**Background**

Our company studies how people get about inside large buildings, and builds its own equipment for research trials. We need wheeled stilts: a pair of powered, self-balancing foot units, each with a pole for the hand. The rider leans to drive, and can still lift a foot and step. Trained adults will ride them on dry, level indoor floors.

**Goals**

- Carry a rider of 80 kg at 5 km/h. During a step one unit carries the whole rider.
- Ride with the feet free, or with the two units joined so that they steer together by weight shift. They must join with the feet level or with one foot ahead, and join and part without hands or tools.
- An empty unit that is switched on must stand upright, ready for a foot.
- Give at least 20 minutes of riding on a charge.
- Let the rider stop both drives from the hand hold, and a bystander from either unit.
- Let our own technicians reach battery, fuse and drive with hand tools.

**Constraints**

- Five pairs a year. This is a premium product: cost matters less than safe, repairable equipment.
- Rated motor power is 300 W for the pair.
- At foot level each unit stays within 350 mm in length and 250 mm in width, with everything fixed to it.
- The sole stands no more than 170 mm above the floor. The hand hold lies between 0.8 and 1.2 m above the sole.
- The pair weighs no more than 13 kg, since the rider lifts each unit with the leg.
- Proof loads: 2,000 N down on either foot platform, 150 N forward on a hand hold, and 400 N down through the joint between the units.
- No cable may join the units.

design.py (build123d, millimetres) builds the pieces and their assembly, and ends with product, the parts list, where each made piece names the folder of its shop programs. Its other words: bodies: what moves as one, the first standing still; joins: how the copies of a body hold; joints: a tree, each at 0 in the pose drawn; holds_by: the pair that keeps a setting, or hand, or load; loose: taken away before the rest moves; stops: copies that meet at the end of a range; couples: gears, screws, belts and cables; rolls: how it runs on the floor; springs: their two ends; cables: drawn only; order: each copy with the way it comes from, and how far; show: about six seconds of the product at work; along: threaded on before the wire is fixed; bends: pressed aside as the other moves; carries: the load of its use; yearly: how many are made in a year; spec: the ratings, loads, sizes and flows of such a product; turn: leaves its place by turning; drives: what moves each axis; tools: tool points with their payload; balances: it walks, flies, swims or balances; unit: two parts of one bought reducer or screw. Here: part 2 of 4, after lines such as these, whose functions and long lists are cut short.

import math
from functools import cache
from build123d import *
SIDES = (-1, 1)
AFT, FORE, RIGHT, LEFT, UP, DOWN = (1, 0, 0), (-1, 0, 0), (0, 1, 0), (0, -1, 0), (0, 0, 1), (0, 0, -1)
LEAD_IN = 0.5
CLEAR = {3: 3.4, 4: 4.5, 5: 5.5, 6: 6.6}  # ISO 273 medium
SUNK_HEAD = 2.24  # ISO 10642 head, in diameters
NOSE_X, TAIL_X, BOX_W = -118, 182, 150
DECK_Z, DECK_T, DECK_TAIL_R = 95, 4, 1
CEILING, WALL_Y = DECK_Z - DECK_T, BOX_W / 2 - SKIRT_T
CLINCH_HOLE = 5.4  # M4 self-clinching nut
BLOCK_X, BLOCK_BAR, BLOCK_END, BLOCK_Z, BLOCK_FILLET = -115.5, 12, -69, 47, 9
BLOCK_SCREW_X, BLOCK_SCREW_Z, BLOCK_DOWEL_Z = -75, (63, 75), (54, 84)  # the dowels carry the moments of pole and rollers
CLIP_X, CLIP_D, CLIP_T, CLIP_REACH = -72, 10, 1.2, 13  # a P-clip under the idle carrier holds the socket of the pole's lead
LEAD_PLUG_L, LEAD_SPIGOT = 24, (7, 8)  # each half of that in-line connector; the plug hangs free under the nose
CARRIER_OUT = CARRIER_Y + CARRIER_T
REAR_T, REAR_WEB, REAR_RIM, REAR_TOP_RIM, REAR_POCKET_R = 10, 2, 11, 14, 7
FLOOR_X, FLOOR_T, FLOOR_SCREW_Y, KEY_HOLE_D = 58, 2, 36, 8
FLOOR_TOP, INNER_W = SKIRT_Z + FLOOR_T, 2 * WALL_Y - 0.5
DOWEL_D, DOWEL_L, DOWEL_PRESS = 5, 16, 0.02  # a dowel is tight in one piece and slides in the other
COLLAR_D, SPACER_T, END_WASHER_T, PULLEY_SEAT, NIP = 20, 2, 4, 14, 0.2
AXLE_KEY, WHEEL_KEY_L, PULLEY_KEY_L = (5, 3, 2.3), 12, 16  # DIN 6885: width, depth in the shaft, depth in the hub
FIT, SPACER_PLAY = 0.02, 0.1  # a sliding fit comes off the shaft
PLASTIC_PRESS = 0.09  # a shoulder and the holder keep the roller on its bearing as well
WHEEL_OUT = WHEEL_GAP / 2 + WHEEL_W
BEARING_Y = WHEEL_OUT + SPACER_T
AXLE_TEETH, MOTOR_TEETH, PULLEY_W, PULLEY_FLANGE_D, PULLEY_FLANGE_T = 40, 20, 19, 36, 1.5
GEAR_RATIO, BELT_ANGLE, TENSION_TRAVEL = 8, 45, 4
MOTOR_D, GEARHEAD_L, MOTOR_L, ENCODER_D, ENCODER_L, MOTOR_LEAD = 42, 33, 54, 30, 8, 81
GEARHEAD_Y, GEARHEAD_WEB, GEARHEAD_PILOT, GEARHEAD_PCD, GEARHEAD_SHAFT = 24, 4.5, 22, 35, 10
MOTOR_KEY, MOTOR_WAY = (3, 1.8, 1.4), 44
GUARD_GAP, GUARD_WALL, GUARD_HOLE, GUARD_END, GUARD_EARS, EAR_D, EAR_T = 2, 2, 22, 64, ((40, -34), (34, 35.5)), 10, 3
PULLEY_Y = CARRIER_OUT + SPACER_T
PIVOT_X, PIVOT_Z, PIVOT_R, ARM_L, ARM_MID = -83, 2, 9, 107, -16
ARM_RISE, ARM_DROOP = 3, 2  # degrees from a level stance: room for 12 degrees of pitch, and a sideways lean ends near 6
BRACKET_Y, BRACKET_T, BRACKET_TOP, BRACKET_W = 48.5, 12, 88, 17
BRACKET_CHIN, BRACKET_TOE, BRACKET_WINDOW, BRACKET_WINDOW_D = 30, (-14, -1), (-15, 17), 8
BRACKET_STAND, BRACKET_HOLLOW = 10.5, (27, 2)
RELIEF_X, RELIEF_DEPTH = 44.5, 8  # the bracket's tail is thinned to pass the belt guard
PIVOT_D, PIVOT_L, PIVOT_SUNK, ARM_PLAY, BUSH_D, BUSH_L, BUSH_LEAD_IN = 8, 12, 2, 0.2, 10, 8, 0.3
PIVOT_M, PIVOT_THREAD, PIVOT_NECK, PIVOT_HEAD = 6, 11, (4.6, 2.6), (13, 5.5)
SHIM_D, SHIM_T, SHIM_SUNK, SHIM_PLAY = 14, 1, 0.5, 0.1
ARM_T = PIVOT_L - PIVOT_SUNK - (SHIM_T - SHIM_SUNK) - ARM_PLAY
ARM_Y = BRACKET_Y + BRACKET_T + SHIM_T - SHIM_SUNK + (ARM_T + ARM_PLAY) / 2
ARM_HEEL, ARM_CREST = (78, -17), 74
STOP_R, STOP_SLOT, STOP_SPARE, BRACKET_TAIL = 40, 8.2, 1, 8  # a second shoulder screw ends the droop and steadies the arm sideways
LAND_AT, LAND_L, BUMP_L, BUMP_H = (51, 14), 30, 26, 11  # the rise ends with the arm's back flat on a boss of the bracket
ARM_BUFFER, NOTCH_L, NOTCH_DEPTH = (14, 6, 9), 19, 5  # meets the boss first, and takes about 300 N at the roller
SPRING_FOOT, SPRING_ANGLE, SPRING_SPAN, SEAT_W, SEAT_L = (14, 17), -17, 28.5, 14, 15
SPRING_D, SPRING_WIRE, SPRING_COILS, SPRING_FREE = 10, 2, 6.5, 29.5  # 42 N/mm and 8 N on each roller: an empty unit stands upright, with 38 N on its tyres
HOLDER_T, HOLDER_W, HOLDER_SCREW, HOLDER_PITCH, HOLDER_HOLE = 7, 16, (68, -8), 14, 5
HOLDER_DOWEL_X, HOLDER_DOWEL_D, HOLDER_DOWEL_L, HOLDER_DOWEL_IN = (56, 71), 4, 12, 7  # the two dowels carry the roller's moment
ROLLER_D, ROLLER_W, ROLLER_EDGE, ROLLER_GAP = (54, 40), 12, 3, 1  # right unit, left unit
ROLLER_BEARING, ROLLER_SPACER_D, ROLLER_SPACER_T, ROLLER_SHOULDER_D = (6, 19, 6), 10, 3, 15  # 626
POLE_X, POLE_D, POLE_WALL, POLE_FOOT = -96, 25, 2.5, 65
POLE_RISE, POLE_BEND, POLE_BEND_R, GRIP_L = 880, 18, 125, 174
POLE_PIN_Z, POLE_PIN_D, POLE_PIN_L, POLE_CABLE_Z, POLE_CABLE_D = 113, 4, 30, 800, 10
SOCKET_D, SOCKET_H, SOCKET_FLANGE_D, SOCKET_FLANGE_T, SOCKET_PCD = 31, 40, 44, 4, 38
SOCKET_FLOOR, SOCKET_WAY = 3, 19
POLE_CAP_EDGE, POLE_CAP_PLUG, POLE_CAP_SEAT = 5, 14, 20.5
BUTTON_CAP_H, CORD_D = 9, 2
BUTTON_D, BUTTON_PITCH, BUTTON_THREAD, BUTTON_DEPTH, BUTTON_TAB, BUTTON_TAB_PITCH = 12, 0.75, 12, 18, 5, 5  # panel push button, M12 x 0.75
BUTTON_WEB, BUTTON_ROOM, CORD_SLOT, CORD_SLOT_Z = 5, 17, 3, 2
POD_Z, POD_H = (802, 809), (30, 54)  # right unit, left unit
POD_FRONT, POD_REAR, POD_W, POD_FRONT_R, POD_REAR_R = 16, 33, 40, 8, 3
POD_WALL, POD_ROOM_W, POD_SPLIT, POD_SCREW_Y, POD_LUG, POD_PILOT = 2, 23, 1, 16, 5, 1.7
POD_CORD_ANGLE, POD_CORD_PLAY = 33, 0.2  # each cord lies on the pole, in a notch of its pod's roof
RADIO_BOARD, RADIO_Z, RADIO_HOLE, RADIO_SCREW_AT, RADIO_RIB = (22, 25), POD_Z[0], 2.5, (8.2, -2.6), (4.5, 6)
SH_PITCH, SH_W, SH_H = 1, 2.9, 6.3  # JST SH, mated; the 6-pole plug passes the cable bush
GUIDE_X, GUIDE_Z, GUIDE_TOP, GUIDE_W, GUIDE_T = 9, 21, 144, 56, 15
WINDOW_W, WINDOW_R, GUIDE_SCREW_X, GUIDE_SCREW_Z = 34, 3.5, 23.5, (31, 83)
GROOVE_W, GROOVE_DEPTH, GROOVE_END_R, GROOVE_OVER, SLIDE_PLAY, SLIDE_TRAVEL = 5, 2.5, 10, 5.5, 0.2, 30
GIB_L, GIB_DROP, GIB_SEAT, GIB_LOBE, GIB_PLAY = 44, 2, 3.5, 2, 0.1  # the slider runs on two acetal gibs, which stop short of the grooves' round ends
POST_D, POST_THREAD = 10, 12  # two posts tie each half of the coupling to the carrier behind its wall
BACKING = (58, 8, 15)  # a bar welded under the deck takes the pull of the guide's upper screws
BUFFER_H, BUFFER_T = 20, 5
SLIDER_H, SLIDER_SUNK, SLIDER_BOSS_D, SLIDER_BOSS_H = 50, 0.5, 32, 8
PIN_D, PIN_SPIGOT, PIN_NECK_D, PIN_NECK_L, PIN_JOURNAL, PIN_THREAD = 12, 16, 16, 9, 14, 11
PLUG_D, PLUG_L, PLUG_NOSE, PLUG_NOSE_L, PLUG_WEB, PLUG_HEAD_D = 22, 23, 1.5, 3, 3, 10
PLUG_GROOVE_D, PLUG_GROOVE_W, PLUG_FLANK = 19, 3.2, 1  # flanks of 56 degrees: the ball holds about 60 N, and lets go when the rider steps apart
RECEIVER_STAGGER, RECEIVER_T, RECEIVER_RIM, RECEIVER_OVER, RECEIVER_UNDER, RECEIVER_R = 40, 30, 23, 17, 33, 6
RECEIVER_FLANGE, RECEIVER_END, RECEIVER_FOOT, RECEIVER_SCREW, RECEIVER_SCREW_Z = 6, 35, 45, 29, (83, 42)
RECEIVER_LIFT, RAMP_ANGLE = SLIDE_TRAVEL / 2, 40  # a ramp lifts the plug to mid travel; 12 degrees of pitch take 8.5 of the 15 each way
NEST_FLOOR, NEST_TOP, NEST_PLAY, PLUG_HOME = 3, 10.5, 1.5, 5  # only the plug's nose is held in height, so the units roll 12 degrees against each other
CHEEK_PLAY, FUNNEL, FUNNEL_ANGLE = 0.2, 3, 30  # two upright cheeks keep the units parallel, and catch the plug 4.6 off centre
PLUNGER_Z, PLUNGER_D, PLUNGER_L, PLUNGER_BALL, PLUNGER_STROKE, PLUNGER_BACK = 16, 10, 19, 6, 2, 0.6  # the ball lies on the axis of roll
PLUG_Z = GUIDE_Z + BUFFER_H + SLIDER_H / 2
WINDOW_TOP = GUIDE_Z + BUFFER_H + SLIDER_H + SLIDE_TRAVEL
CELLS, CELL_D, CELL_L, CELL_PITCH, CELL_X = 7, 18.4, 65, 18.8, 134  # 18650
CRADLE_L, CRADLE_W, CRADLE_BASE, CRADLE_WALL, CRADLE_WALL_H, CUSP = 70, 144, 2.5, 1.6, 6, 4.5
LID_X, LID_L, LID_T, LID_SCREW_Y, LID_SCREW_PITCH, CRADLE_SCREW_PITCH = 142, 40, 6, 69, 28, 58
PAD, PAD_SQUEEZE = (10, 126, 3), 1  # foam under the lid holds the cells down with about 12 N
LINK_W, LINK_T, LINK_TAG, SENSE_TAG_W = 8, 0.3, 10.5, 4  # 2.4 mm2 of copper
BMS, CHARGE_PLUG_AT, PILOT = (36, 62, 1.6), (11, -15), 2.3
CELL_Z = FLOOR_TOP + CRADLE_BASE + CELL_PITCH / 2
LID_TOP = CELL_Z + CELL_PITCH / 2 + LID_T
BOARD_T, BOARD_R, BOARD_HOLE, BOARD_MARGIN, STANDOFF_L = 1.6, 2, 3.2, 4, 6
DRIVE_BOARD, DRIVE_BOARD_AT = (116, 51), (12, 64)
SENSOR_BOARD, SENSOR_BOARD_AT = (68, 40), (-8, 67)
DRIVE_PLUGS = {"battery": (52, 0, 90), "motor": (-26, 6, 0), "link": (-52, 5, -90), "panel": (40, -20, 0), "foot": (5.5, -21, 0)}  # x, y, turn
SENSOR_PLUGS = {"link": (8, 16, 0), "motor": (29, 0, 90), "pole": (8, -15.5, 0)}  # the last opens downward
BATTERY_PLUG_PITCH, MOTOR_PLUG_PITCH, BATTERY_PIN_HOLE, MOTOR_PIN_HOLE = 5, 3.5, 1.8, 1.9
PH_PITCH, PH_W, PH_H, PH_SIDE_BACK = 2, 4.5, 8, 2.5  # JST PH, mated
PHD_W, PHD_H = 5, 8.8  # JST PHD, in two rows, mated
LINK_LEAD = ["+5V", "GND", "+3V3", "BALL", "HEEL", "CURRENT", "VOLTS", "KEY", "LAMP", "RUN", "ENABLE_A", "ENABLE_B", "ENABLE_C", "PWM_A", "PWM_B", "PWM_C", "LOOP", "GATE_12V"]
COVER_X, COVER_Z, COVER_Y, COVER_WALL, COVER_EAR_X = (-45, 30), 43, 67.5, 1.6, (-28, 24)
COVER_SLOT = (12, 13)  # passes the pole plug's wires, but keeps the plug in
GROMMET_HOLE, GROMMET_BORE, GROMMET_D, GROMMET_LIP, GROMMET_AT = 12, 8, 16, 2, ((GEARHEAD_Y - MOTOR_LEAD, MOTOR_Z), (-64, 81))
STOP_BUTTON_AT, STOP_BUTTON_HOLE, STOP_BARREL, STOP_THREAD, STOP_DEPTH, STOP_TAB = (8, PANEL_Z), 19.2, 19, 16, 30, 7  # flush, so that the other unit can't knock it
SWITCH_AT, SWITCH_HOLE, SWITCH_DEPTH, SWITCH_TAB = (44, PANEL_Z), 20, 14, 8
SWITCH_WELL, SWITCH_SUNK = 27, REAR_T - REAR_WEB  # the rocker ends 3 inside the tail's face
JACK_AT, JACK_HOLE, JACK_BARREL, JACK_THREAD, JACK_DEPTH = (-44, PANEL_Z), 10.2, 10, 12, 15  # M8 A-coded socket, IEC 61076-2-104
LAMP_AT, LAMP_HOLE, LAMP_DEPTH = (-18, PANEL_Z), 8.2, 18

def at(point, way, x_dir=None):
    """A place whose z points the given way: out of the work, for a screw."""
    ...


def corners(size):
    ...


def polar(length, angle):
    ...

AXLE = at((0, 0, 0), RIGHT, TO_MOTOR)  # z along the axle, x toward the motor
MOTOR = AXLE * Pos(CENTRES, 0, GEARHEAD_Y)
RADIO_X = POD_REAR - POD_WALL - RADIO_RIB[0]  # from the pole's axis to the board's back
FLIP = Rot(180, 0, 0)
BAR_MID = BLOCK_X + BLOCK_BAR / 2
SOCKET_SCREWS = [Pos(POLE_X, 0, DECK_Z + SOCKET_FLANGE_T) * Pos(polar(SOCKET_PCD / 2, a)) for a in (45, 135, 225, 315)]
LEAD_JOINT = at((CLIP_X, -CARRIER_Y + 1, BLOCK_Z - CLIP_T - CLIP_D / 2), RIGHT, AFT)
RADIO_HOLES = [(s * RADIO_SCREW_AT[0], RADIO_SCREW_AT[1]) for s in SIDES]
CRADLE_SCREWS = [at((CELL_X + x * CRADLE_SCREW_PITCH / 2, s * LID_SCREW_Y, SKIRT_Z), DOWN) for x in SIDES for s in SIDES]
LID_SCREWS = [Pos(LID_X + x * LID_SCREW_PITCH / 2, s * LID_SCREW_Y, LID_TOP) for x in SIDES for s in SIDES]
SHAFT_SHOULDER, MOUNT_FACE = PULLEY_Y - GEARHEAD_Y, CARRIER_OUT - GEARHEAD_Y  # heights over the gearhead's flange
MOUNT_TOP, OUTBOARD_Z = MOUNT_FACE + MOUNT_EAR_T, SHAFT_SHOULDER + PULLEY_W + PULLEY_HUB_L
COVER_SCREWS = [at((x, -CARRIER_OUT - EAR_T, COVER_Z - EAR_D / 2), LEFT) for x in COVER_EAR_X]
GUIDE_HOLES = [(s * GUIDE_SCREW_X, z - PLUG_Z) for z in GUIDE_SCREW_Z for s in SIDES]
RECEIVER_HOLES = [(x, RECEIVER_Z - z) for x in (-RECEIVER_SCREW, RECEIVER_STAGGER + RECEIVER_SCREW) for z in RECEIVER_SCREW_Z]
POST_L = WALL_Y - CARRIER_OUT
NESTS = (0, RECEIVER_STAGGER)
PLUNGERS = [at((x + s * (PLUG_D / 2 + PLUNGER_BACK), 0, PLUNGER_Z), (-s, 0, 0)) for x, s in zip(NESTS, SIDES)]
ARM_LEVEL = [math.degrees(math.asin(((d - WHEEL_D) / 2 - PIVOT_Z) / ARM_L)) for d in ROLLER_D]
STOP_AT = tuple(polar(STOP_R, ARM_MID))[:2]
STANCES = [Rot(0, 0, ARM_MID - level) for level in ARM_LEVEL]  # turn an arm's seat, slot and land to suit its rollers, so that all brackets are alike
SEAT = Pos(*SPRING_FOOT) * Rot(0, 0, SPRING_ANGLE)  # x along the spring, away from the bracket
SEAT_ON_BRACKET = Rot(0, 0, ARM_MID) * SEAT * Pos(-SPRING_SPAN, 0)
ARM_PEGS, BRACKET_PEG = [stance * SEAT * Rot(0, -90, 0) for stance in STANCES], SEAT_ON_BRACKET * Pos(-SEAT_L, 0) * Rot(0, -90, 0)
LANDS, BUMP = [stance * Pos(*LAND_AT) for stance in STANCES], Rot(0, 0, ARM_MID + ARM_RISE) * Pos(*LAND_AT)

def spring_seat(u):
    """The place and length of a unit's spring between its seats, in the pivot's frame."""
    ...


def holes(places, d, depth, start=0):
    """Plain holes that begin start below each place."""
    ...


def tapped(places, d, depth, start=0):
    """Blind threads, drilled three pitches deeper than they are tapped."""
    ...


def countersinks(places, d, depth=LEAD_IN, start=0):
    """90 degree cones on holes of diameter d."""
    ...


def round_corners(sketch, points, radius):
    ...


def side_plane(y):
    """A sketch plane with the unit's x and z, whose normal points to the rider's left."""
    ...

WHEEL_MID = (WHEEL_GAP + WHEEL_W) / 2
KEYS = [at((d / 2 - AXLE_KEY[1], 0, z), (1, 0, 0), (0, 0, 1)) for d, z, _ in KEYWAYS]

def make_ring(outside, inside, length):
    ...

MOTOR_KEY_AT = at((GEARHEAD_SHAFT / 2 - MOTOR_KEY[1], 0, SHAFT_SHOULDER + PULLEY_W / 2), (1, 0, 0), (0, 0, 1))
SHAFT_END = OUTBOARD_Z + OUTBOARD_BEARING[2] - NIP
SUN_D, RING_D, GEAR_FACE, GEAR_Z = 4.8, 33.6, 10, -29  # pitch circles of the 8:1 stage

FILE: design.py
def make_gearhead_output():
    with BuildPart() as shaft:
        with Locations((0, 0, SHAFT_END)):
            Cylinder(GEARHEAD_SHAFT / 2 - FIT / 2, SHAFT_END - SHAFT_SHOULDER, align=(Align.CENTER, Align.CENTER, Align.MAX))
        with Locations((0, 0, SHAFT_SHOULDER)):
            Cylinder(GEARHEAD_SHAFT / 2 + 1, SHAFT_SHOULDER + 16, align=(Align.CENTER, Align.CENTER, Align.MAX))
        with Locations((0, 0, GEAR_Z + GEAR_FACE)):
            Cylinder(RING_D / 2 - 2, -GEAR_Z - GEAR_FACE - 15.1, align=(Align.CENTER, Align.CENTER, Align.MIN))
            with PolarLocations((RING_D + SUN_D) / 4, 3):  # the planets on their carrier
                Cylinder((RING_D - SUN_D) / 4 - 0.1, GEAR_FACE, align=(Align.CENTER, Align.CENTER, Align.MAX))
        with BuildSketch(Plane(MOTOR_KEY_AT)):
            SlotOverall(PULLEY_KEY_L, MOTOR_KEY[0])
        extrude(amount=MOTOR_KEY[0], mode=Mode.SUBTRACT)
        holes([Pos(0, 0, SHAFT_END)], 4, 11)
    return shaft.part


def make_sun_pinion():
    with BuildPart() as sun:
        with Locations((0, 0, GEAR_Z)):
            Cylinder(SUN_D / 2, GEAR_FACE - 0.5, align=(Align.CENTER, Align.CENTER, Align.MIN))
    return sun.part


def make_motor_stator():
    with BuildPart() as stator:
        with Locations((0, 0, -GEARHEAD_L - MOTOR_L / 2)):
            Cylinder(MOTOR_D / 2, MOTOR_L)
        chamfer(stator.edges().filter_by(GeomType.CIRCLE), LEAD_IN)
        with Locations(Pos(0, 0, -MOTOR_LEAD) * Rot(0, 0, BELT_ANGLE) * Rot(0, 90, 0)):  # outlets of the phase and the signal lead
            Cylinder(4, MOTOR_D + 4)
        holes([Location()], 6.1, MOTOR_L, GEARHEAD_L)
        holes([Location()], 21, MOTOR_L - 18, GEARHEAD_L + 7)
    return stator.part


def make_motor_rotor():
    with BuildPart() as rotor:
        with Locations((0, 0, GEAR_Z)):
            Cylinder(3, GEAR_Z + GEARHEAD_L + MOTOR_L + ENCODER_L / 2, align=(Align.CENTER, Align.CENTER, Align.MAX))
        with Locations((0, 0, -GEARHEAD_L - 7.1)):
            Cylinder(10, MOTOR_L - 18.2, align=(Align.CENTER, Align.CENTER, Align.MAX))  # magnets
    return rotor.part


def make_encoder():
    with BuildPart() as encoder:
        with Locations((0, 0, -GEARHEAD_L - MOTOR_L)):
            Cylinder(ENCODER_D / 2, ENCODER_L, align=(Align.CENTER, Align.CENTER, Align.MAX))
        fillet(encoder.edges().group_by(Axis.Z)[0], 1.5)
        holes([Location()], ENCODER_D - 4, ENCODER_L - 2, GEARHEAD_L + MOTOR_L)
    return encoder.part


# ---------------------------------------------------------------- trailing arms

def flat_point(place, x, y):
    point = (place * Pos(x, y)).position
    return point.X, point.Y


def make_arm_bracket_left():
    """Origin on the pivot, in the face that lies on the nose block; z points outward."""
    front, mid = BLOCK_X - PIVOT_X, Rot(0, 0, ARM_MID)
    root, waist = flat_point(SEAT_ON_BRACKET, 0, -SEAT_W / 2), flat_point(SEAT_ON_BRACKET, SPRING_SPAN - 6, -SEAT_W / 2)
    neck, chin, tail = (front + BRACKET_W, BLOCK_Z - PIVOT_Z), flat_point(mid, 0, -PIVOT_R), flat_point(mid, STOP_R + BRACKET_TAIL, -PIVOT_R)
    boss = [flat_point(BUMP, x * BUMP_L / 2, y * BUMP_H) for x, y in ((1, 0), (1, 1), (-1, 1))]
    seats = [Pos(0, 0, BRACKET_T), Pos(*STOP_AT, BRACKET_T)]
    with BuildPart() as bracket:
        with BuildSketch() as outline:
            Polygon((front, BRACKET_TOP), (front, BRACKET_CHIN), BRACKET_TOE, chin, tail, *boss, BRACKET_HOLLOW,
                    waist, root, flat_point(SEAT_ON_BRACKET, 0, SEAT_W / 2), neck, (front + BRACKET_W, BRACKET_TOP), align=None)
            round_corners(outline, [(front, BRACKET_CHIN), BRACKET_TOE, chin, tail, BRACKET_HOLLOW, waist, root, neck], 6)
            with Locations(BRACKET_WINDOW):
                Circle(BRACKET_WINDOW_D / 2, mode=Mode.SUBTRACT)
        extrude(amount=BRACKET_T)
        with BuildSketch(Plane(SEAT_ON_BRACKET)):  # the spring's seat and the boss stand out into the arm's plane
            Rectangle(SEAT_L, SEAT_W, align=(Align.MAX, Align.CENTER))
        with BuildSketch(Plane(BUMP)):
            Rectangle(BUMP_L, BUMP_H, align=(Align.CENTER, Align.MIN))
        extrude(amount=BRACKET_T + BRACKET_STAND)
        with Locations((RELIEF_X, 0)):
            Box(ARM_L, ARM_L, RELIEF_DEPTH, align=(Align.MIN, Align.CENTER, Align.MIN), mode=Mode.SUBTRACT)
        holes([Pos(0, 0, ARM_Y - BRACKET_Y) * BRACKET_PEG], 5, SEAT_L)  # the peg is screwed through the seat from behind
        holes(seats, PIVOT_M, BRACKET_T)
        holes(seats, PIVOT_D, PIVOT_SUNK)
        holes(seats, SHIM_D + SHIM_PLAY, SHIM_SUNK)
        holes([Pos(BAR_MID - PIVOT_X, z - PIVOT_Z, BRACKET_T) for z in BLOCK_SCREW_Z], CLEAR[5], BRACKET_T)
        holes([Pos(BAR_MID - PIVOT_X, z - PIVOT_Z, BRACKET_T) for z in BLOCK_DOWEL_Z], DOWEL_D + FIT, BRACKET_T)
    return bracket.part


def make_arm_bracket_right():
    left = make_arm_bracket_left()
    with BuildPart() as bracket:
        add(mirror(left, about=Plane.XY, mode=Mode.PRIVATE))
    return bracket.part


def make_arm(u):
    """Origin in the middle of the pivot's bore, x toward the roller; seat, slot and land suit the rollers of the unit u."""
    stance, seat, land, top = STANCES[u], STANCES[u] * SEAT, LANDS[u], Pos(0, 0, ARM_T / 2)
    drop = (SPRING_FOOT[1] - PIVOT_R) / math.cos(math.radians(SPRING_ANGLE))
    root, crest, hollow = flat_point(seat, 0, -drop), flat_point(stance, ARM_CREST, LAND_AT[1]), flat_point(land, -LAND_L / 2, 0)
    with BuildPart() as arm:
        with BuildSketch() as outline:
            Polygon((0, -PIVOT_R), ARM_HEEL, crest, hollow, flat_point(seat, 0, SEAT_W / 2), root, flat_point(stance, 0, PIVOT_R), align=None)
            Circle(PIVOT_R)
            round_corners(outline, [ARM_HEEL, crest, hollow], 4)
            round_corners(outline, [root], 2.2)
            with Locations(land):
                RectangleRounded(NOTCH_L, 2 * NOTCH_DEPTH, 2.2, mode=Mode.SUBTRACT)
            SlotArc(CenterArc((0, 0), STOP_R, ARM_MID - ARM_LEVEL[u] - ARM_RISE - STOP_SPARE, STOP_SPARE + ARM_RISE + ARM_DROOP), STOP_SLOT, mode=Mode.SUBTRACT)
        extrude(amount=ARM_T / 2, both=True)
        holes([top], BUSH_D, ARM_T)
        countersinks([top, FLIP * top], BUSH_D, BUSH_LEAD_IN)
        holes([top * Pos(*HOLDER_SCREW)], 5, ARM_T)
        holes([top * Pos(x, 0) for x in HOLDER_DOWEL_X], HOLDER_DOWEL_D - DOWEL_PRESS, ARM_T)
        tapped([ARM_PEGS[u]], 3, 9)
    return arm.part


def make_arm_right():
    return make_arm(0)


def make_arm_left():
    return make_arm(1)


def make_arm_buffer():
    """Polyurethane of 90 Shore A; origin in the face that is glued into the arm's notch."""
    with BuildPart() as buffer:
        Box(*ARM_BUFFER, align=(Align.CENTER, Align.MIN, Align.CENTER))
    return buffer.part


def make_roller_holder():
    """Origin on the pivot's axis, in the middle of the holder's thickness; two plain holes lighten it."""
    top = Pos(0, 0, HOLDER_T / 2)
    with BuildPart() as holder:
        with BuildSketch() as outline:
            SlotCenterPoint(((HOLDER_DOWEL_X[0] + ARM_L) / 2, 0), (ARM_L, 0), HOLDER_W)
            with Locations(HOLDER_SCREW):
                Circle(HOLDER_W / 2 - 1)
            round_corners(outline, [(HOLDER_SCREW[0] + s * (HOLDER_W / 2 - 1), -HOLDER_W / 2) for s in SIDES], 3.2)
        extrude(amount=HOLDER_T / 2, both=True)
        holes([top * Pos(ARM_L, 0)], 6, HOLDER_T)
        holes([top * Pos(ARM_L - k * HOLDER_PITCH, 0) for k in (1, 2)], HOLDER_HOLE, HOLDER_T)
        holes([top * Pos(*HOLDER_SCREW)], CLEAR[5], HOLDER_T)
        holes([top * Pos(x, 0) for x in HOLDER_DOWEL_X], HOLDER_DOWEL_D + FIT, HOLDER_T)
    return holder.part


ROLLER_BORE, ROLLER_SEAT = ROLLER_BEARING[1] - PLASTIC_PRESS, ROLLER_W + ROLLER_GAP - ROLLER_SPACER_T  # the bearing's bore and its depth


def make_roller(d):
    """Origin in the outer face; the bearing goes in from the inner one."""
    inner = Pos(0, 0, ROLLER_W)
    with BuildPart() as roller:
        Cylinder(d / 2, ROLLER_W, align=(Align.CENTER, Align.CENTER, Align.MIN))
        fillet(roller.edges().filter_by(GeomType.CIRCLE), ROLLER_EDGE)
        holes([inner], ROLLER_SHOULDER_D, ROLLER_W)
        holes([inner], ROLLER_BORE, ROLLER_SEAT)
        countersinks([inner], ROLLER_BORE)
    return roller.part


def make_black_roller():
    return make_roller(ROLLER_D[0])


def make_white_roller():
    return make_roller(ROLLER_D[1])


def make_roller_spacer():
    return make_ring(ROLLER_SPACER_D, ROLLER_BEARING[0] + SPACER_PLAY, ROLLER_SPACER_T)


def make_spring_right():
    return make_ring(SPRING_D, SPRING_D - 2 * SPRING_WIRE, spring_seat(0)[1])


def make_spring_left():
    return make_ring(SPRING_D, SPRING_D - 2 * SPRING_WIRE, spring_seat(1)[1])


# ---------------------------------------------------------------- poles

POLE_KNEE = DECK_Z + POLE_RISE - POLE_FOOT
POLE_TIP = Pos(0, 0, POLE_KNEE) * Rot(0, -POLE_BEND, 0) * Pos(0, 0, GRIP_L)
SOCKET_FOOT = POLE_FOOT - SOCKET_FLOOR - DECK_Z
SOCKET_FIT, SOCKET_BORE = SOCKET_D - 2 * FIT, POLE_D + 0.15  # takes drawn tube of 25 +-0.1; retaining compound fills the gap


def make_pole():
    """Origin in the middle of its foot."""
    with BuildPart() as pole:
        with BuildLine(Plane.XZ) as path:
            FilletPolyline((0, 0), (0, POLE_KNEE), (POLE_TIP.position.X, POLE_TIP.position.Z), radius=POLE_BEND_R)
        with BuildSketch():
            Circle(POLE_D / 2)
            Circle(POLE_D / 2 - POLE_WALL, mode=Mode.SUBTRACT)
        sweep(path=path.line)
        holes([at((0, POLE_D / 2, POLE_PIN_Z - POLE_FOOT), RIGHT)], POLE_PIN_D, POLE_D)
        holes([at((POLE_D / 2, 0, POLE_CABLE_Z - POLE_FOOT), AFT)], POLE_CABLE_D, POLE_D / 2)
        holes([POLE_TIP], POLE_CAP_SEAT, POLE_CAP_PLUG + 3)
    return pole.part


def make_socket():
    """Origin in the flange's underside."""
    top = Pos(0, 0, SOCKET_H)
    with BuildPart() as socket:
        with Locations(top):
            Cylinder(SOCKET_FIT / 2, SOCKET_H - SOCKET_FOOT, align=(Align.CENTER, Align.CENTER, Align.MAX))
        chamfer(socket.edges().filter_by(GeomType.CIRCLE), 1)
        with BuildSketch():
            Circle(SOCKET_FLANGE_D / 2)
            with PolarLocations(SOCKET_PCD / 2, len(SOCKET_SCREWS), 45):
                Circle(CLEAR[3] / 2, mode=Mode.SUBTRACT)
        extrude(amount=SOCKET_FLANGE_T)
        holes([top], SOCKET_WAY, SOCKET_H - SOCKET_FOOT)
        holes([top], SOCKET_BORE, SOCKET_H - SOCKET_FOOT - SOCKET_FLOOR)
        countersinks([top], SOCKET_BORE)
        holes([at((0, SOCKET_D / 2, POLE_PIN_Z - DECK_Z), RIGHT)], POLE_PIN_D, SOCKET_D)
    return socket.part


POLE_CAP_FIT = POLE_CAP_SEAT - 0.1  # bonded


def make_cap(height):
    with BuildPart() as cap:
        Cylinder(POLE_D / 2, height, align=(Align.CENTER, Align.CENTER, Align.MIN))
        fillet(cap.edges().group_by(Axis.Z)[-1], POLE_CAP_EDGE)
        Cylinder(POLE_CAP_FIT / 2, POLE_CAP_PLUG, align=(Align.CENTER, Align.CENTER, Align.MAX))
        chamfer(cap.edges().group_by(Axis.Z)[0], 1)
    return cap.part


def make_button_cap():
    """The pole's cap. The thumb button is screwed into its top; the cord turns in the pole, and leaves by a slot in the front."""
    plain, top = make_cap(BUTTON_CAP_H), [Pos(0, 0, BUTTON_CAP_H)]
    with BuildPart() as cap:
        add(plain)
        holes(top, BUTTON_D, BUTTON_WEB)
        holes(top, BUTTON_ROOM, BUTTON_CAP_H + POLE_CAP_PLUG, BUTTON_WEB)
        with BuildSketch(Plane.YZ):
            SlotCenterPoint((0, -POLE_CAP_PLUG), (0, CORD_SLOT_Z), CORD_SLOT)
        extrude(amount=-POLE_D, mode=Mode.SUBTRACT)
    return cap.part


POD_SCREWS = [at((POD_SPLIT / 2 + POD_LUG, s * POD_SCREW_Y, 0), AFT) for s in SIDES]
POD_CORDS = [polar((POLE_D + CORD_D) / 2 + POD_CORD_PLAY, s * POD_CORD_ANGLE) for s in SIDES]  # thumb button, grip switch


def make_radio_pod(u, cords=()):
    """The radio's housing behind the pole, which closes its room; origin on the pole's axis. The board is screwed to a rib."""
    height, rib_z = POD_H[u], RADIO_Z + RADIO_SCREW_AT[1] - POD_Z[u]
    with BuildPart() as pod:
        with BuildSketch() as plan:
            with Locations((POD_REAR, 0)):
                Rectangle(POD_REAR - POD_SPLIT / 2, POD_W, align=(Align.MAX, Align.CENTER))
            fillet(plan.vertices().group_by(Axis.X)[-1], POD_REAR_R)
            Circle(POLE_D / 2, mode=Mode.SUBTRACT)
        extrude(amount=height / 2, both=True)
        Box(POD_REAR - POD_WALL, POD_ROOM_W, height - 2 * POD_WALL, align=(Align.MIN, Align.CENTER, Align.CENTER), mode=Mode.SUBTRACT)
        with Locations((RADIO_X, 0, rib_z)):
            Box(RADIO_RIB[0], POD_ROOM_W, RADIO_RIB[1], align=(Align.MIN, Align.CENTER, Align.CENTER))
        holes([at((RADIO_X, y, rib_z), FORE) for y, _ in RADIO_HOLES], POD_PILOT, RADIO_RIB[0] + 1)
        holes(POD_SCREWS, 2.6, POD_LUG)
        holes(POD_SCREWS, 4.8, POD_REAR, -POD_REAR)
        for spot in cords:
            with BuildSketch(Plane.XY.offset(height / 2)):
                SlotCenterPoint((0, 0), spot, CORD_D + 2 * POD_CORD_PLAY)
            extrude(amount=-POD_WALL, mode=Mode.SUBTRACT)
    return pod.part


def make_pod_clamp(height):
    with BuildPart() as clamp:
        with BuildSketch() as plan:
            with Locations((-POD_FRONT, 0)):
                Rectangle(POD_FRONT - POD_SPLIT / 2, POD_W, align=(Align.MIN, Align.CENTER))
            fillet(plan.vertices().group_by(Axis.X)[0], POD_FRONT_R)
            Circle(POLE_D / 2, mode=Mode.SUBTRACT)
        extrude(amount=height / 2, both=True)
        holes(POD_SCREWS, POD_PILOT, 9, POD_LUG + POD_SPLIT)
    return clamp.part


def make_radio_pod_right():
    return make_radio_pod(0, POD_CORDS)


def make_radio_pod_left():
    return make_radio_pod(1, POD_CORDS[:1])


def make_pod_clamp_right():
    return make_pod_clamp(POD_H[0])


def make_pod_clamp_left():
    return make_pod_clamp(POD_H[1])


# ---------------------------------------------------------------- coupling; origins on the plug's axis, in the wall's face

def make_guide():
    bottom, top = GUIDE_Z - PLUG_Z, WINDOW_TOP - PLUG_Z
    with BuildPart() as guide:
        with BuildSketch() as outline:
            with Locations((0, bottom)):
                Rectangle(GUIDE_W, GUIDE_TOP - GUIDE_Z, align=(Align.CENTER, Align.MIN))
                Rectangle(WINDOW_W, top - bottom, align=(Align.CENTER, Align.MIN), mode=Mode.SUBTRACT)
            round_corners(outline, [(s * WINDOW_W / 2, top) for s in SIDES], WINDOW_R)
            fillet(outline.vertices().group_by(Axis.Y)[-1], 2)
        extrude(amount=GUIDE_T)
        with BuildSketch(Plane.XY.offset(GUIDE_T / 2)):  # a groove in each upright, which runs out inside the head
            with Locations((0, top + GROOVE_OVER)):
                RectangleRounded(WINDOW_W + 2 * GROOVE_DEPTH, 2 * (top - bottom), GROOVE_END_R, align=(Align.CENTER, Align.MAX))
        extrude(amount=GROOVE_W / 2, both=True, mode=Mode.SUBTRACT)
        holes([Pos(x, y, GUIDE_T) for x, y in GUIDE_HOLES], CLEAR[4], GUIDE_T)
    return guide.part


GIB_T, GIB_ROOT, GIB_TIP = GROOVE_W - SLIDE_PLAY, WINDOW_W / 2 - SLIDE_PLAY - GIB_SEAT, WINDOW_W / 2 + GROOVE_DEPTH - SLIDE_PLAY / 2
GIB_SLOT, LOBE_X = GIB_T + GIB_PLAY, GIB_ROOT - GIB_LOBE + GROOVE_END_R
BOSS_TOP = GUIDE_T + SLIDER_BOSS_H


def make_slider():
    top = [Pos(0, 0, BOSS_TOP)]
    with BuildPart() as slider:
        with BuildSketch(Plane.XY.offset(GUIDE_T / 2)):
            RectangleRounded(WINDOW_W - 2 * SLIDE_PLAY, SLIDER_H, WINDOW_R + 0.5)
        extrude(amount=GUIDE_T / 2 - SLIDER_SUNK, both=True)
        with Locations((0, 0, GUIDE_T / 2)):
            Cylinder(SLIDER_BOSS_D / 2, BOSS_TOP - GUIDE_T / 2, align=(Align.CENTER, Align.CENTER, Align.MIN))
        with BuildSketch(Plane.XY.offset(GUIDE_T / 2)):  # a slot for each gib, with a hollow that its lobe lies in
            with Locations((GIB_ROOT, 0)):
                Rectangle(GIB_SEAT, SLIDER_H, align=(Align.MIN, Align.CENTER))
            with Locations((LOBE_X, 0)):
                Circle(GROOVE_END_R)
            mirror(about=Plane.YZ)
        extrude(amount=GIB_SLOT / 2, both=True, mode=Mode.SUBTRACT)
        holes(top, PIN_D, BOSS_TOP)
        countersinks(top, PIN_D)
    return slider.part


def make_gib():
    """Origin on the plug's axis, in the middle of the guide's grooves"""
    with BuildPart() as gib:
        with BuildSketch() as outline:
            with Locations((LOBE_X + SLIDE_PLAY, 0)):
                Circle(GROOVE_END_R)
            split(bisect_by=Plane.YZ.offset(GIB_TIP), keep=Keep.BOTTOM)
            with Locations((GIB_ROOT, -GIB_DROP)):
                RectangleRounded(GIB_TIP - GIB_ROOT, GIB_L, 1, align=(Align.MIN, Align.CENTER))
            round_corners(outline, [(GIB_ROOT, s * GROOVE_END_R / 2) for s in SIDES], 2.2)
        extrude(amount=GIB_T / 2, both=True)
    return gib.part


def make_coupling_post():
    """Origin in the end that stands on the carrier"""
    with BuildPart() as post:
        Cylinder(POST_D / 2, POST_L, align=(Align.CENTER, Align.CENTER, Align.MIN))
        chamfer(post.edges().filter_by(GeomType.CIRCLE), LEAD_IN)
        tapped([FLIP, Pos(0, 0, POST_L)], 4, POST_THREAD)
    return post.part


PIN_STEPS = [(PIN_D + 0.04, -PIN_SPIGOT, 0), (PIN_NECK_D, 0, PIN_NECK_L), (PIN_D - 2 * FIT, PIN_NECK_L, PIN_NECK_L + PIN_JOURNAL - NIP)]


def make_coupling_pin():
    """Origin in the shoulder that seats on the slider."""
    with BuildPart() as pin:
        for d, start, end in PIN_STEPS:
            with Locations((0, 0, (start + end) / 2)):
                Cylinder(d / 2, end - start)
        chamfer(pin.edges().group_by(Axis.Z)[0] + pin.edges().group_by(Axis.Z)[-1], LEAD_IN)
        tapped([Pos(0, 0, PIN_STEPS[-1][2])], 5, PIN_THREAD)
    return pin.part


PLUG_GROOVE_Z = PLUG_L + PLUG_HOME - PLUNGER_Z  # meets the ball plunger when the plug is home


def make_plug():
    top, floor = [Pos(0, 0, PLUG_L)], [(PLUG_GROOVE_D / 2, PLUG_GROOVE_Z + s * PLUG_GROOVE_W / 2) for s in SIDES]
    lips = [(PLUG_D / 2, PLUG_GROOVE_Z + s * (PLUG_GROOVE_W / 2 + PLUG_FLANK)) for s in SIDES]
    with BuildPart() as plug:
        with BuildSketch(Plane.XZ):
            Polygon((0, 0), (PLUG_D / 2, 0), lips[0], *floor, lips[1], (PLUG_D / 2, PLUG_L - PLUG_NOSE_L), (PLUG_D / 2 - PLUG_NOSE, PLUG_L), (0, PLUG_L), align=None)
        revolve(axis=Axis.Z)
        holes([FLIP], PIN_D, PIN_JOURNAL)
        holes(top, CLEAR[5], PLUG_L)
        holes(top, PLUG_HEAD_D, PLUG_L - PIN_JOURNAL - PLUG_WEB)
    return plug.part


def make_buffer():
    """Closes the guide's foot, and the slider rests on it."""
    with BuildPart() as buffer:
        with BuildSketch(Plane.XY.offset(GUIDE_T)):
            with Locations((0, GUIDE_Z - PLUG_Z)):
                RectangleRounded(GUIDE_W, BUFFER_H, 2, align=(Align.CENTER, Align.MIN))
        extrude(amount=BUFFER_T)
        with Locations((0, GUIDE_Z - PLUG_Z, GUIDE_T)):
            Box(WINDOW_W - SLIDE_PLAY, BUFFER_H, GUIDE_T - SLIDER_SUNK, align=(Align.CENTER, Align.MIN, Align.MAX))
        holes([Pos(x, y, GUIDE_T + BUFFER_T) for x, y in GUIDE_HOLES[:2]], CLEAR[4], BUFFER_T)
    return buffer.part


NEST_W, FUNNEL_Z = PLUG_D + CHEEK_PLAY, RECEIVER_T - FUNNEL / math.tan(math.radians(FUNNEL_ANGLE))
RAMP = [(z, NEST_W / 2 + flare, (NEST_W + NEST_PLAY) / 2 + (z - NEST_TOP) * math.tan(math.radians(RAMP_ANGLE)))  # height, half width and lowest point of the way in
        for z, flare in ((NEST_TOP, 0), (FUNNEL_Z, 0), (RECEIVER_T, FUNNEL))]

def make_receiver():
    """Two nests for the plug's nose, feet level to steer or staggered to run straight, each behind a ramp between cheeks; y points down"""
    with BuildPart() as receiver:
        for end, under, thickness in ((RECEIVER_END, RECEIVER_FOOT, RECEIVER_FLANGE), (RECEIVER_RIM, RECEIVER_UNDER, RECEIVER_T)):
            with BuildSketch():
                with Locations((RECEIVER_STAGGER / 2, -RECEIVER_OVER)):
                    RectangleRounded(RECEIVER_STAGGER + 2 * end, RECEIVER_OVER + under, RECEIVER_R, align=(Align.CENTER, Align.MIN))
            extrude(amount=thickness)
        for x in NESTS:
            with BuildSketch(Plane.XY.offset(NEST_FLOOR)):
                with Locations((x, 0)):
                    SlotCenterToCenter(NEST_PLAY, NEST_W, rotation=90)
            extrude(amount=NEST_TOP - NEST_FLOOR, mode=Mode.SUBTRACT)
            for z, half, lowest in RAMP:
                with BuildSketch(Plane.XY.offset(z)):
                    SlotCenterPoint((x, -RECEIVER_OVER), (x, lowest - half), 2 * half)
            loft(ruled=True, mode=Mode.SUBTRACT)
        holes([Pos(x, y, RECEIVER_FLANGE) for x, y in RECEIVER_HOLES], CLEAR[4], RECEIVER_FLANGE)
        holes(PLUNGERS, PLUNGER_D, RECEIVER_RIM, -PLUG_D / 2 - PLUNGER_BACK)
    return receiver.part


# ---------------------------------------------------------------- battery and boards

def cell_bed():
    """The room that the row of cells takes, across their axes."""
    with BuildSketch() as bed:
        with GridLocations(CELL_PITCH, 0, CELLS, 1):
            Circle(CELL_PITCH / 2 - 0.05)
        Rectangle((CELLS - 1) * CELL_PITCH, 2 * CUSP)
    return Plane((CELL_X, 0, CELL_Z), RIGHT, AFT) * bed.sketch


def make_cradle():
    bed, room = cell_bed(), CRADLE_L - 2 * CRADLE_WALL
    with BuildPart() as cradle:
        with Locations((CELL_X, 0, FLOOR_TOP)):
            Box(CRADLE_L, CRADLE_W, CELL_Z - FLOOR_TOP + CRADLE_WALL_H, align=(Align.CENTER, Align.CENTER, Align.MIN))
        with Locations((CELL_X, 0, CELL_Z)):
            Box(room, CRADLE_W, CRADLE_WALL_H, align=(Align.CENTER, Align.CENTER, Align.MIN), mode=Mode.SUBTRACT)
        extrude(bed, amount=room / 2, both=True, mode=Mode.SUBTRACT)
        holes(CRADLE_SCREWS, PILOT, 9, FLOOR_T)
        holes(LID_SCREWS, PILOT, 9, LID_TOP - CELL_Z)
    return cradle.part


PAD_TOP = CELL_Z + CELL_D / 2 + PAD[2] - PAD_SQUEEZE


def make_cell_lid():
    bed = cell_bed()
    with BuildPart() as lid:
        with Locations((LID_X, 0, CELL_Z)):
            Box(LID_L, CRADLE_W, LID_TOP - CELL_Z, align=(Align.CENTER, Align.CENTER, Align.MIN))
        extrude(bed, amount=CELL_L / 2, both=True, mode=Mode.SUBTRACT)
        with Locations((LID_X, 0, CELL_Z)):
            Box(PAD[0] + 1, PAD[1] + 1, PAD_TOP - CELL_Z, align=(Align.CENTER, Align.CENTER, Align.MIN), mode=Mode.SUBTRACT)
        holes(LID_SCREWS, CLEAR[3], LID_TOP - CELL_Z)
    return lid.part


def make_board(size, screws, hole=BOARD_HOLE):
    with BuildPart() as board:
        with BuildSketch():
            RectangleRounded(*size, BOARD_R)
            with Locations(*screws):
                Circle(hole / 2, mode=Mode.SUBTRACT)
        extrude(amount=BOARD_T)
    return board.part


def make_drive_board():
    plain = make_board(DRIVE_BOARD, corners(DRIVE_BOARD))
    with BuildPart() as board:
        add(plain)
        holes([plug_on(Location(), DRIVE_PLUGS["battery"]) * Pos(s * BATTERY_PLUG_PITCH / 2, 0) for s in SIDES], BATTERY_PIN_HOLE, BOARD_T)
        holes([plug_on(Location(), DRIVE_PLUGS["motor"]) * Pos(k * MOTOR_PLUG_PITCH, 0) for k in (-1, 0, 1)], MOTOR_PIN_HOLE, BOARD_T)
    return board.part


def make_sensor_board():
    return make_board(SENSOR_BOARD, corners(SENSOR_BOARD))


def make_radio_board():
    return make_board(RADIO_BOARD, RADIO_HOLES, RADIO_HOLE)


def make_board_cover():
    """A hood over the sensor board, open toward the deck and the motor, and slotted under the pole's plug."""
    length, height, depth = COVER_X[1] - COVER_X[0], CEILING - 0.5 - COVER_Z, COVER_Y - CARRIER_OUT
    with BuildPart() as cover:
        with BuildSketch(side_plane(-CARRIER_OUT)):
            with Locations((COVER_X[0], COVER_Z)):
                Rectangle(length, height, align=(Align.MIN, Align.MIN))
        extrude(amount=depth)
        with BuildSketch(side_plane(-CARRIER_OUT)):
            with Locations(*[(x, COVER_Z) for x in COVER_EAR_X]):
                SlotOverall(2 * EAR_D, EAR_D, rotation=90)
        extrude(amount=EAR_T)
        with BuildSketch(side_plane(-CARRIER_OUT)):
            with Locations((COVER_X[0] + COVER_WALL, COVER_Z + COVER_WALL)):
                Rectangle(length, height, align=(Align.MIN, Align.MIN))
        extrude(amount=depth - COVER_WALL, mode=Mode.SUBTRACT)
        with Locations((SENSOR_BOARD_AT[0] + SENSOR_PLUGS["pole"][0], -CARRIER_OUT, COVER_Z)):
            Box(*COVER_SLOT, COVER_WALL, align=(Align.CENTER, Align.MAX, Align.MIN), mode=Mode.SUBTRACT)
        with Locations((GUIDE_X, -COVER_Y, CEILING)):  # passes the guide's backing bar
            Box(BACKING[0] + 4, 2 * BACKING[1], 2 * BACKING[2] + 4, mode=Mode.SUBTRACT)
        holes(COVER_SCREWS, CLEAR[3], EAR_T)
    return cover.part


# ---------------------------------------------------------------- standard and bought parts

ON_FACE, BELOW = (Align.CENTER, Align.CENTER, Align.MIN), (Align.CENTER, Align.CENTER, Align.MAX)


def shank(d, length):
    with Locations((0, 0, -length + 0.12 * d)):
        Cylinder(d / 2, length - 0.12 * d, align=ON_FACE)
        Cone(0.38 * d, d / 2, 0.12 * d, align=BELOW)


def hexagon(across):
    return RegularPolygon(across / 2, 6, major_radius=False, mode=Mode.PRIVATE)


@cache
def make_cap_screw(d, length):
    head, key = {3: (5.5, 2.5), 4: (7, 3), 5: (8.5, 4)}[d]
    with BuildPart() as screw:
        Cylinder(head / 2, d, align=ON_FACE)
        chamfer(screw.edges().group_by(Axis.Z)[-1], 0.08 * d)
        shank(d, length)
        extrude(Pos(0, 0, d) * KEY_SOCKETS[key], amount=-0.55 * d, mode=Mode.SUBTRACT)
    return screw.part


@cache
def make_button_screw(d, length):
    head, key = {3: (5.7, 2), 4: (7.6, 2.5), 5: (9.5, 3), 6: (10.5, 4)}[d]
    with BuildPart() as screw:
        with BuildSketch(Plane.XZ):
            with BuildLine():
                Polyline((0.21 * head, 0.55 * d), (0, 0.55 * d), (0, 0), (head / 2, 0), (head / 2, 0.08 * d))
                ThreePointArc((head / 2, 0.08 * d), (0.38 * head, 0.36 * d), (0.21 * head, 0.55 * d))
            make_face()
        revolve(axis=Axis.Z)
        shank(d, length)
        extrude(Pos(0, 0, 0.55 * d) * KEY_SOCKETS[key], amount=-0.35 * d, mode=Mode.SUBTRACT)
    return screw.part


@cache
def make_countersunk_screw(d, length):
    with BuildPart() as screw:
        Cone(d / 2, SUNK_HEAD * d / 2, (SUNK_HEAD - 1) * d / 2, align=BELOW)
        shank(d, length)
        extrude(KEY_SOCKETS[{4: 2.5, 5: 3}[d]], amount=-0.4 * d, mode=Mode.SUBTRACT)
    return screw.part


def make_set_screw(d, length):
    with BuildPart() as screw:
        shank(d, length)
        extrude(KEY_SOCKETS[d / 2], amount=-0.6 * d, mode=Mode.SUBTRACT)
    return screw.part


@cache
def make_tapping_screw(d, length):
    with BuildPart() as screw:
        Cylinder(0.95 * d, 0.83 * d, align=ON_FACE)
        fillet(screw.edges().group_by(Axis.Z)[-1], 0.35 * d)
        with Locations((0, 0, 0.8 * d - length)):
            Cylinder(d / 2, length - 0.8 * d, align=ON_FACE)
            Cone(0.1 * d, d / 2, 0.8 * d, align=BELOW)
        with Locations(Pos(0, 0, 0.83 * d), Pos(0, 0, 0.83 * d) * Rot(0, 0, 90)):
            Box(d, 0.2 * d, 0.4 * d, align=BELOW, mode=Mode.SUBTRACT)
    return screw.part


KEY_SOCKETS = {key: hexagon(key) for key in (2, 2.5, 3, 4)}


def make_shoulder_screw():
    """ISO 7379, 8 x 12, M6."""
    with BuildPart() as screw:
        with Locations((0, 0, PIVOT_L)):
            Cylinder(PIVOT_HEAD[0] / 2, PIVOT_HEAD[1], align=ON_FACE)
        chamfer(screw.edges().group_by(Axis.Z)[-1], 0.5)
        Cylinder((PIVOT_D - FIT) / 2, PIVOT_L, align=ON_FACE)
        shank(PIVOT_M, PIVOT_THREAD)
        holes([Location()], PIVOT_D, PIVOT_NECK[1])
        Cylinder(PIVOT_NECK[0] / 2, PIVOT_NECK[1], align=BELOW)
        extrude(Pos(0, 0, PIVOT_L + PIVOT_HEAD[1]) * KEY_SOCKETS[4], amount=-3.3, mode=Mode.SUBTRACT)
    return screw.part


def make_dowel(d, length):
    with BuildPart() as dowel:
        Cylinder(d / 2, length, align=ON_FACE)
        chamfer(dowel.edges().filter_by(GeomType.CIRCLE), 0.1 * d)
    return dowel.part


def make_key(width, length):
    with BuildPart() as key:
        with BuildSketch():
            SlotOverall(length, width)
        extrude(amount=width)
    return key.part


def make_inner_ring(size):
    return make_ring(0.68 * size[0] + 0.32 * size[1], size[0], size[2])


def make_outer_ring(size):
    """With its seals, which lie a little below the rings' faces."""
    bore, outside, width = size
    with BuildPart() as ring:
        Cylinder(outside / 2, width, align=ON_FACE)
        chamfer(ring.edges().filter_by(GeomType.CIRCLE), 0.3)
        holes([Pos(0, 0, width)], 0.68 * bore + 0.32 * outside + 0.5, width)
        holes([Pos(0, 0, width), FLIP], 0.3 * bore + 0.7 * outside, 0.3)
    return ring.part


def make_clinch_nut():
    with BuildPart() as nut:
        Cylinder(3.95, 2, align=ON_FACE)
        Cylinder(CLINCH_HOLE / 2, 0.9, align=BELOW)
        Cylinder(2, 6, mode=Mode.SUBTRACT)
    return nut.part


def make_standoff():
    with BuildPart() as standoff:
        with BuildSketch():
            RegularPolygon(2.75, 6, major_radius=False)
        extrude(amount=STANDOFF_L)
        shank(3, 6)
        holes([Pos(0, 0, STANDOFF_L)], 3, 4.5)
    return standoff.part


def make_spring_pin():
    with BuildPart() as pin:
        Cylinder(POLE_PIN_D / 2, POLE_PIN_L, align=BELOW)
        chamfer(pin.edges().filter_by(GeomType.CIRCLE), 0.75, 0.4)
        Cylinder(POLE_PIN_D / 2 - 0.8, POLE_PIN_L, align=BELOW, mode=Mode.SUBTRACT)
        Box(0.48, POLE_PIN_D, POLE_PIN_L, align=(Align.CENTER, Align.MAX, Align.MAX), mode=Mode.SUBTRACT)
    return pin.part


def make_ball_plunger():
    with BuildPart() as plunger:
        Cylinder(PLUNGER_D / 2, PLUNGER_L, align=BELOW)
        chamfer(plunger.edges().filter_by(GeomType.CIRCLE), 0.8)
        with Locations((0, 0, PLUNGER_STROKE - PLUNGER_BALL / 2)):
            Sphere(PLUNGER_BALL / 2)
        with Locations((0, 0, -PLUNGER_L)):
            Box(PLUNGER_D, 1.6, 2, align=ON_FACE, mode=Mode.SUBTRACT)
    return plunger.part


def make_grommet(hole, bore, outside, panel):
    with BuildPart() as grommet:
        with Locations((0, 0, GROMMET_LIP / 2), (0, 0, -panel - GROMMET_LIP / 2)):
            Cylinder(outside / 2, GROMMET_LIP)
        fillet(grommet.edges().filter_by(GeomType.CIRCLE), 0.4 * GROMMET_LIP)
        Cylinder(hole / 2, panel, align=BELOW)
        Cylinder(bore / 2, 2 * (panel + GROMMET_LIP), mode=Mode.SUBTRACT)
        fillet(grommet.edges().filter_by(GeomType.CIRCLE).filter_by(lambda edge: edge.radius < bore / 2 + 0.01), 0.2 * GROMMET_LIP)
    return grommet.part


def make_cable_bush():
    """Its split barb snaps behind the pole's wall."""
    r, grip = POLE_CABLE_D / 2, POLE_WALL + 1
    with BuildPart() as bush:
        with BuildSketch(Plane.XZ):
            Polygon((r - 1, 1), (r - 1, -grip - 2), (r - 0.3, -grip - 2), (r + 0.35, -grip), (r - 0.05, -grip), (r - 0.05, 0), (r + 1, 0), (r + 1, 1), align=None)
        revolve(axis=Axis.Z)
        with PolarLocations(0, 2, 45, 180):
            Box(2 * POLE_CABLE_D, 1, grip + 2, align=BELOW, mode=Mode.SUBTRACT)
    return bush.part


CLIP_H = 2 * CLIP_T + 0.2


def make_cable_clip():
    """Origin under the socket, which lies along y; drawn closed."""
    loop = CLIP_D / 2 + CLIP_T
    with BuildPart() as clip:
        with BuildSketch(Plane.XZ):
            with Locations((0, loop)):
                Circle(loop)
            Rectangle(CLIP_REACH + 5, CLIP_H, align=(Align.MIN, Align.MIN))
            with Locations((0, CLIP_T)):
                Rectangle(CLIP_REACH + 5, CLIP_H - 2 * CLIP_T, align=(Align.MIN, Align.MIN), mode=Mode.SUBTRACT)
            with Locations((0, loop)):
                Circle(CLIP_D / 2, mode=Mode.SUBTRACT)
        extrude(amount=5, both=True)
        fillet(clip.edges().filter_by(Axis.Z).group_by(Axis.X)[-1], 4)
        holes([Pos(CLIP_REACH, 0, CLIP_H)], 4.4, CLIP_H)
    return clip.part


def make_lead_socket():
    """Both halves have their origin in the face where they meet."""
    with BuildPart() as socket:
        Cylinder(CLIP_D / 2, LEAD_PLUG_L, align=BELOW)
        chamfer(socket.edges().group_by(Axis.Z)[0], 6, 2.5)
        holes([Location()], *LEAD_SPIGOT)
    return socket.part


def make_lead_plug():
    with BuildPart() as plug:
        Cylinder(CLIP_D / 2, LEAD_PLUG_L, align=ON_FACE)
        chamfer(plug.edges().group_by(Axis.Z)[-1], 6, 2.5)
        Cylinder(LEAD_SPIGOT[0] / 2, LEAD_SPIGOT[1] - 0.5, align=BELOW)
    return plug.part


def make_cell():
    with BuildPart() as cell:
        Cylinder(CELL_D / 2, CELL_L - 1.2, align=ON_FACE)
        chamfer(cell.edges().filter_by(GeomType.CIRCLE), 0.4)
        Cylinder(3.3, CELL_L, align=ON_FACE)
    return cell.part


def make_cell_link(span, tag):
    """A copper strip over one cell or two, with a solder tag that points up."""
    with BuildPart() as link:
        with BuildSketch():
            RectangleRounded(span + LINK_W, LINK_W, 2)
            Rectangle(tag, LINK_TAG + 1.5, align=(Align.CENTER, Align.MIN))
        extrude(amount=LINK_T)
    return link.part


def make_protection_board():
    with BuildPart() as board:
        Box(*BMS, align=ON_FACE)
        with Locations((0, 0, BMS[2])):
            with GridLocations(7, 7, 2, 6):  # switching transistors and balancers
                Box(5, 5, 1.2, align=ON_FACE)
    return board.part


def make_connector(length, width, height):
    """A board socket with its keyed plug in it."""
    with BuildPart() as connector:
        Box(length, width, 0.6 * height, align=ON_FACE)
        Box(length - 1, width - 1, height, align=ON_FACE)
        with Locations((0, (width - 1) / 2, 0)):
            Box(2, 0.5, height, align=(Align.CENTER, Align.MIN, Align.MIN))
    return connector.part


def make_signal_plug(ways):
    return make_connector((ways + 1) * PH_PITCH, PH_W, PH_H)


def make_link_plug():
    return make_connector((len(LINK_LEAD) / 2 + 1) * PH_PITCH, PHD_W, PHD_H)


def make_small_plug(ways):
    return make_connector((ways + 2) * SH_PITCH, SH_W, SH_H)


def make_stop_button():
    with BuildPart() as body:
        Cylinder(11, 2, align=ON_FACE)
        chamfer(body.edges().group_by(Axis.Z)[-1], 0.8)
        Cylinder(STOP_BARREL / 2, STOP_THREAD, align=BELOW)
        Cylinder(STOP_BARREL / 2 - 1, STOP_DEPTH, align=BELOW)
        with Locations((0, 0, -STOP_DEPTH)):
            with GridLocations(4.75, 0, 3, 1):
                Box(0.5, 2.8, STOP_TAB, align=BELOW)
        holes([Pos(0, 0, 2)], 14.7, 1)
        Cylinder(7.25, 2.3, align=ON_FACE)
    return body.part


def make_panel_nut(d, across, height):
    with BuildPart() as nut:
        with BuildSketch(Plane.XY.offset(-REAR_WEB)):
            RegularPolygon(across / 2, 6, major_radius=False)
            Circle(d / 2, mode=Mode.SUBTRACT)
        extrude(amount=-height)
    return nut.part


def make_main_switch():
    """A round rocker switch; its two wings snap behind the panel."""
    r = SWITCH_HOLE / 2 - 0.15
    with BuildPart() as switch:
        Cylinder(11.5, 2, align=ON_FACE)
        fillet(switch.edges().group_by(Axis.Z)[-1], 1)
        with Locations(Rot(10, 0, 0)):
            Cylinder(8, 7)
        Cylinder(r, SWITCH_DEPTH, align=BELOW)
        with BuildSketch(Plane.XZ):
            with Locations((0, -REAR_WEB)):
                Polygon((r + 0.6, 0), (-r - 0.6, 0), (0.4 - r, REAR_WEB + 1 - SWITCH_DEPTH), (r - 0.4, REAR_WEB + 1 - SWITCH_DEPTH), align=None)
        extrude(amount=2.5, both=True)
        with Locations(*[(0, s * 3.5, -SWITCH_DEPTH) for s in SIDES]):
            Box(4.8, 0.8, SWITCH_TAB, align=BELOW)
    return switch.part


def make_charge_socket():
    with BuildPart() as jack:
        Cylinder(6.5, 3, align=ON_FACE)
        chamfer(jack.edges().group_by(Axis.Z)[-1], 0.4)
        Cylinder(JACK_BARREL / 2, JACK_THREAD, align=BELOW)
        with BuildSketch(Plane.XY.offset(3)):  # the room for the charger's plug, round the insert
            Circle(4)
            Circle(2.7, mode=Mode.SUBTRACT)
        extrude(amount=-7, mode=Mode.SUBTRACT)
        with PolarLocations(1.7, 3, 30):
            Cylinder(0.7, JACK_DEPTH, align=BELOW)
            Cylinder(0.5, 6, mode=Mode.SUBTRACT)
    return jack.part


def make_ready_lamp():
    with BuildPart() as lamp:
        Cylinder(5, 1.5, align=ON_FACE)
        chamfer(lamp.edges().group_by(Axis.Z)[-1], 0.5)
        Cylinder(2.5, 2.5, align=ON_FACE)
        fillet(lamp.edges().group_by(Axis.Z)[-1], 0.9)
        Cylinder(4, LAMP_DEPTH, align=BELOW)
    return lamp.part


def make_flat_module(size):
    with BuildPart() as module:
        Box(*size)
    return module.part


def make_thumb_button():
    """Origin under its head."""
    with BuildPart() as button:
        Cylinder(7, 1.5, align=ON_FACE)
        chamfer(button.edges().group_by(Axis.Z)[-1], 0.8)
        Cylinder(BUTTON_D / 2, BUTTON_THREAD, align=BELOW)
        Cylinder(BUTTON_D / 2 - 1, BUTTON_DEPTH, align=BELOW)
        with Locations(*[(s * BUTTON_TAB_PITCH / 2, 0, -BUTTON_DEPTH) for s in SIDES]):
            Box(0.5, 2.2, BUTTON_TAB, align=BELOW)
        holes([Pos(0, 0, 1.5)], 9.2, 1)
        Cylinder(4.5, 1.8, align=ON_FACE)
    return button.part


def make_grip_switch():
    """Origin on the pole's axis; its hollow back lies on the tube."""
    with BuildPart() as switch:
        with Locations((-POLE_D / 2 - 3, 0, 0)):
            Box(12, 11, 12)
        fillet(switch.faces().sort_by(Axis.X)[0].edges(), 3)
        Cylinder(POLE_D / 2, 12, mode=Mode.SUBTRACT)
    return switch.part


def make_cable_tie():
    """Drawn round the pole and the grip switch's lead."""
    with BuildPart() as tie:
        with BuildSketch():
            Circle(POLE_D / 2 + 1)
            with Locations((-POLE_D / 2 - CORD_D / 2, 0)):
                Circle(CORD_D / 2 + 1.2)
                Circle(CORD_D / 2 + 0.2, mode=Mode.SUBTRACT)
            Circle(POLE_D / 2, mode=Mode.SUBTRACT)
        extrude(amount=1.25, both=True)
        with Locations((0, POLE_D / 2 + 2.3, 0)):
            Box(5, 3.6, 4.7)
    return tie.part


# ---------------------------------------------------------------- where each piece sits in a unit

def plug_on(board, place):
    return board * Pos(place[0], place[1], BOARD_T) * Rot(0, 0, place[2])


def plug_under(board, place):
    """A side-entry socket at the board's lower edge."""
    return plug_on(board, place) * Pos(0, PH_SIDE_BACK, PH_W / 2) * Rot(90, 0, 0)


def cell_end(y, way):
    return at((CELL_X + way * CELL_L / 2, y, CELL_Z), (way, 0, 0), (0, way, 0))


HERE = [Location()]
END_WASHERS = [AXLE * Pos(0, 0, -CARRIER_OUT) * FLIP, AXLE * Pos(0, 0, PULLEY_Y + PULLEY_W)]
STOP_BUTTON, CHARGE_SOCKET, READY_LAMP = (at((TAIL_X, *place), AFT, RIGHT) for place in (STOP_BUTTON_AT, JACK_AT, LAMP_AT))
PLACES = {
    **dict.fromkeys(("Deck", "Nose block", "Idle carrier", "Drive carrier", "Bulkhead", "Rear plate", "Floor", "Cradle", "Cell lid", "Board cover"), HERE),
    **dict.fromkeys(("Gearhead", "Gearhead output", "Sun pinion", "Motor stator", "Motor rotor", "Encoder", "Motor mount", "Motor bridge"), [MOTOR]),
    **dict.fromkeys(("Outboard bearing inner ring", "Outboard bearing outer ring"), [MOTOR * Pos(0, 0, OUTBOARD_Z)]),
    **dict.fromkeys(("Hub", "Tyre"), [AXLE * Pos(0, 0, s * WHEEL_MID) for s in SIDES]),
    **dict.fromkeys(("Axle bearing inner ring", "Axle bearing outer ring"), [AXLE * Pos(0, 0, y) for y in (-CARRIER_OUT, BEARING_Y)]),
    **dict.fromkeys(("Stop button", "Stop button nut"), [STOP_BUTTON]),
    **dict.fromkeys(("Charge socket", "Charge socket nut"), [CHARGE_SOCKET]),
    **dict.fromkeys(("Ready lamp", "Ready lamp nut"), [READY_LAMP]),
    **dict.fromkeys(("Lead socket", "Lead plug"), [LEAD_JOINT]),
    "Main switch": [at((TAIL_X - SWITCH_SUNK, *SWITCH_AT), AFT, RIGHT)],
    "Axle": [AXLE],
    "Wheel key": [AXLE * key for key in KEYS[:2]],
    "Pulley key": [AXLE * KEYS[2]],
    "Axle spacer": [AXLE * Pos(0, 0, y) for y in (-BEARING_Y, WHEEL_OUT, CARRIER_OUT)],
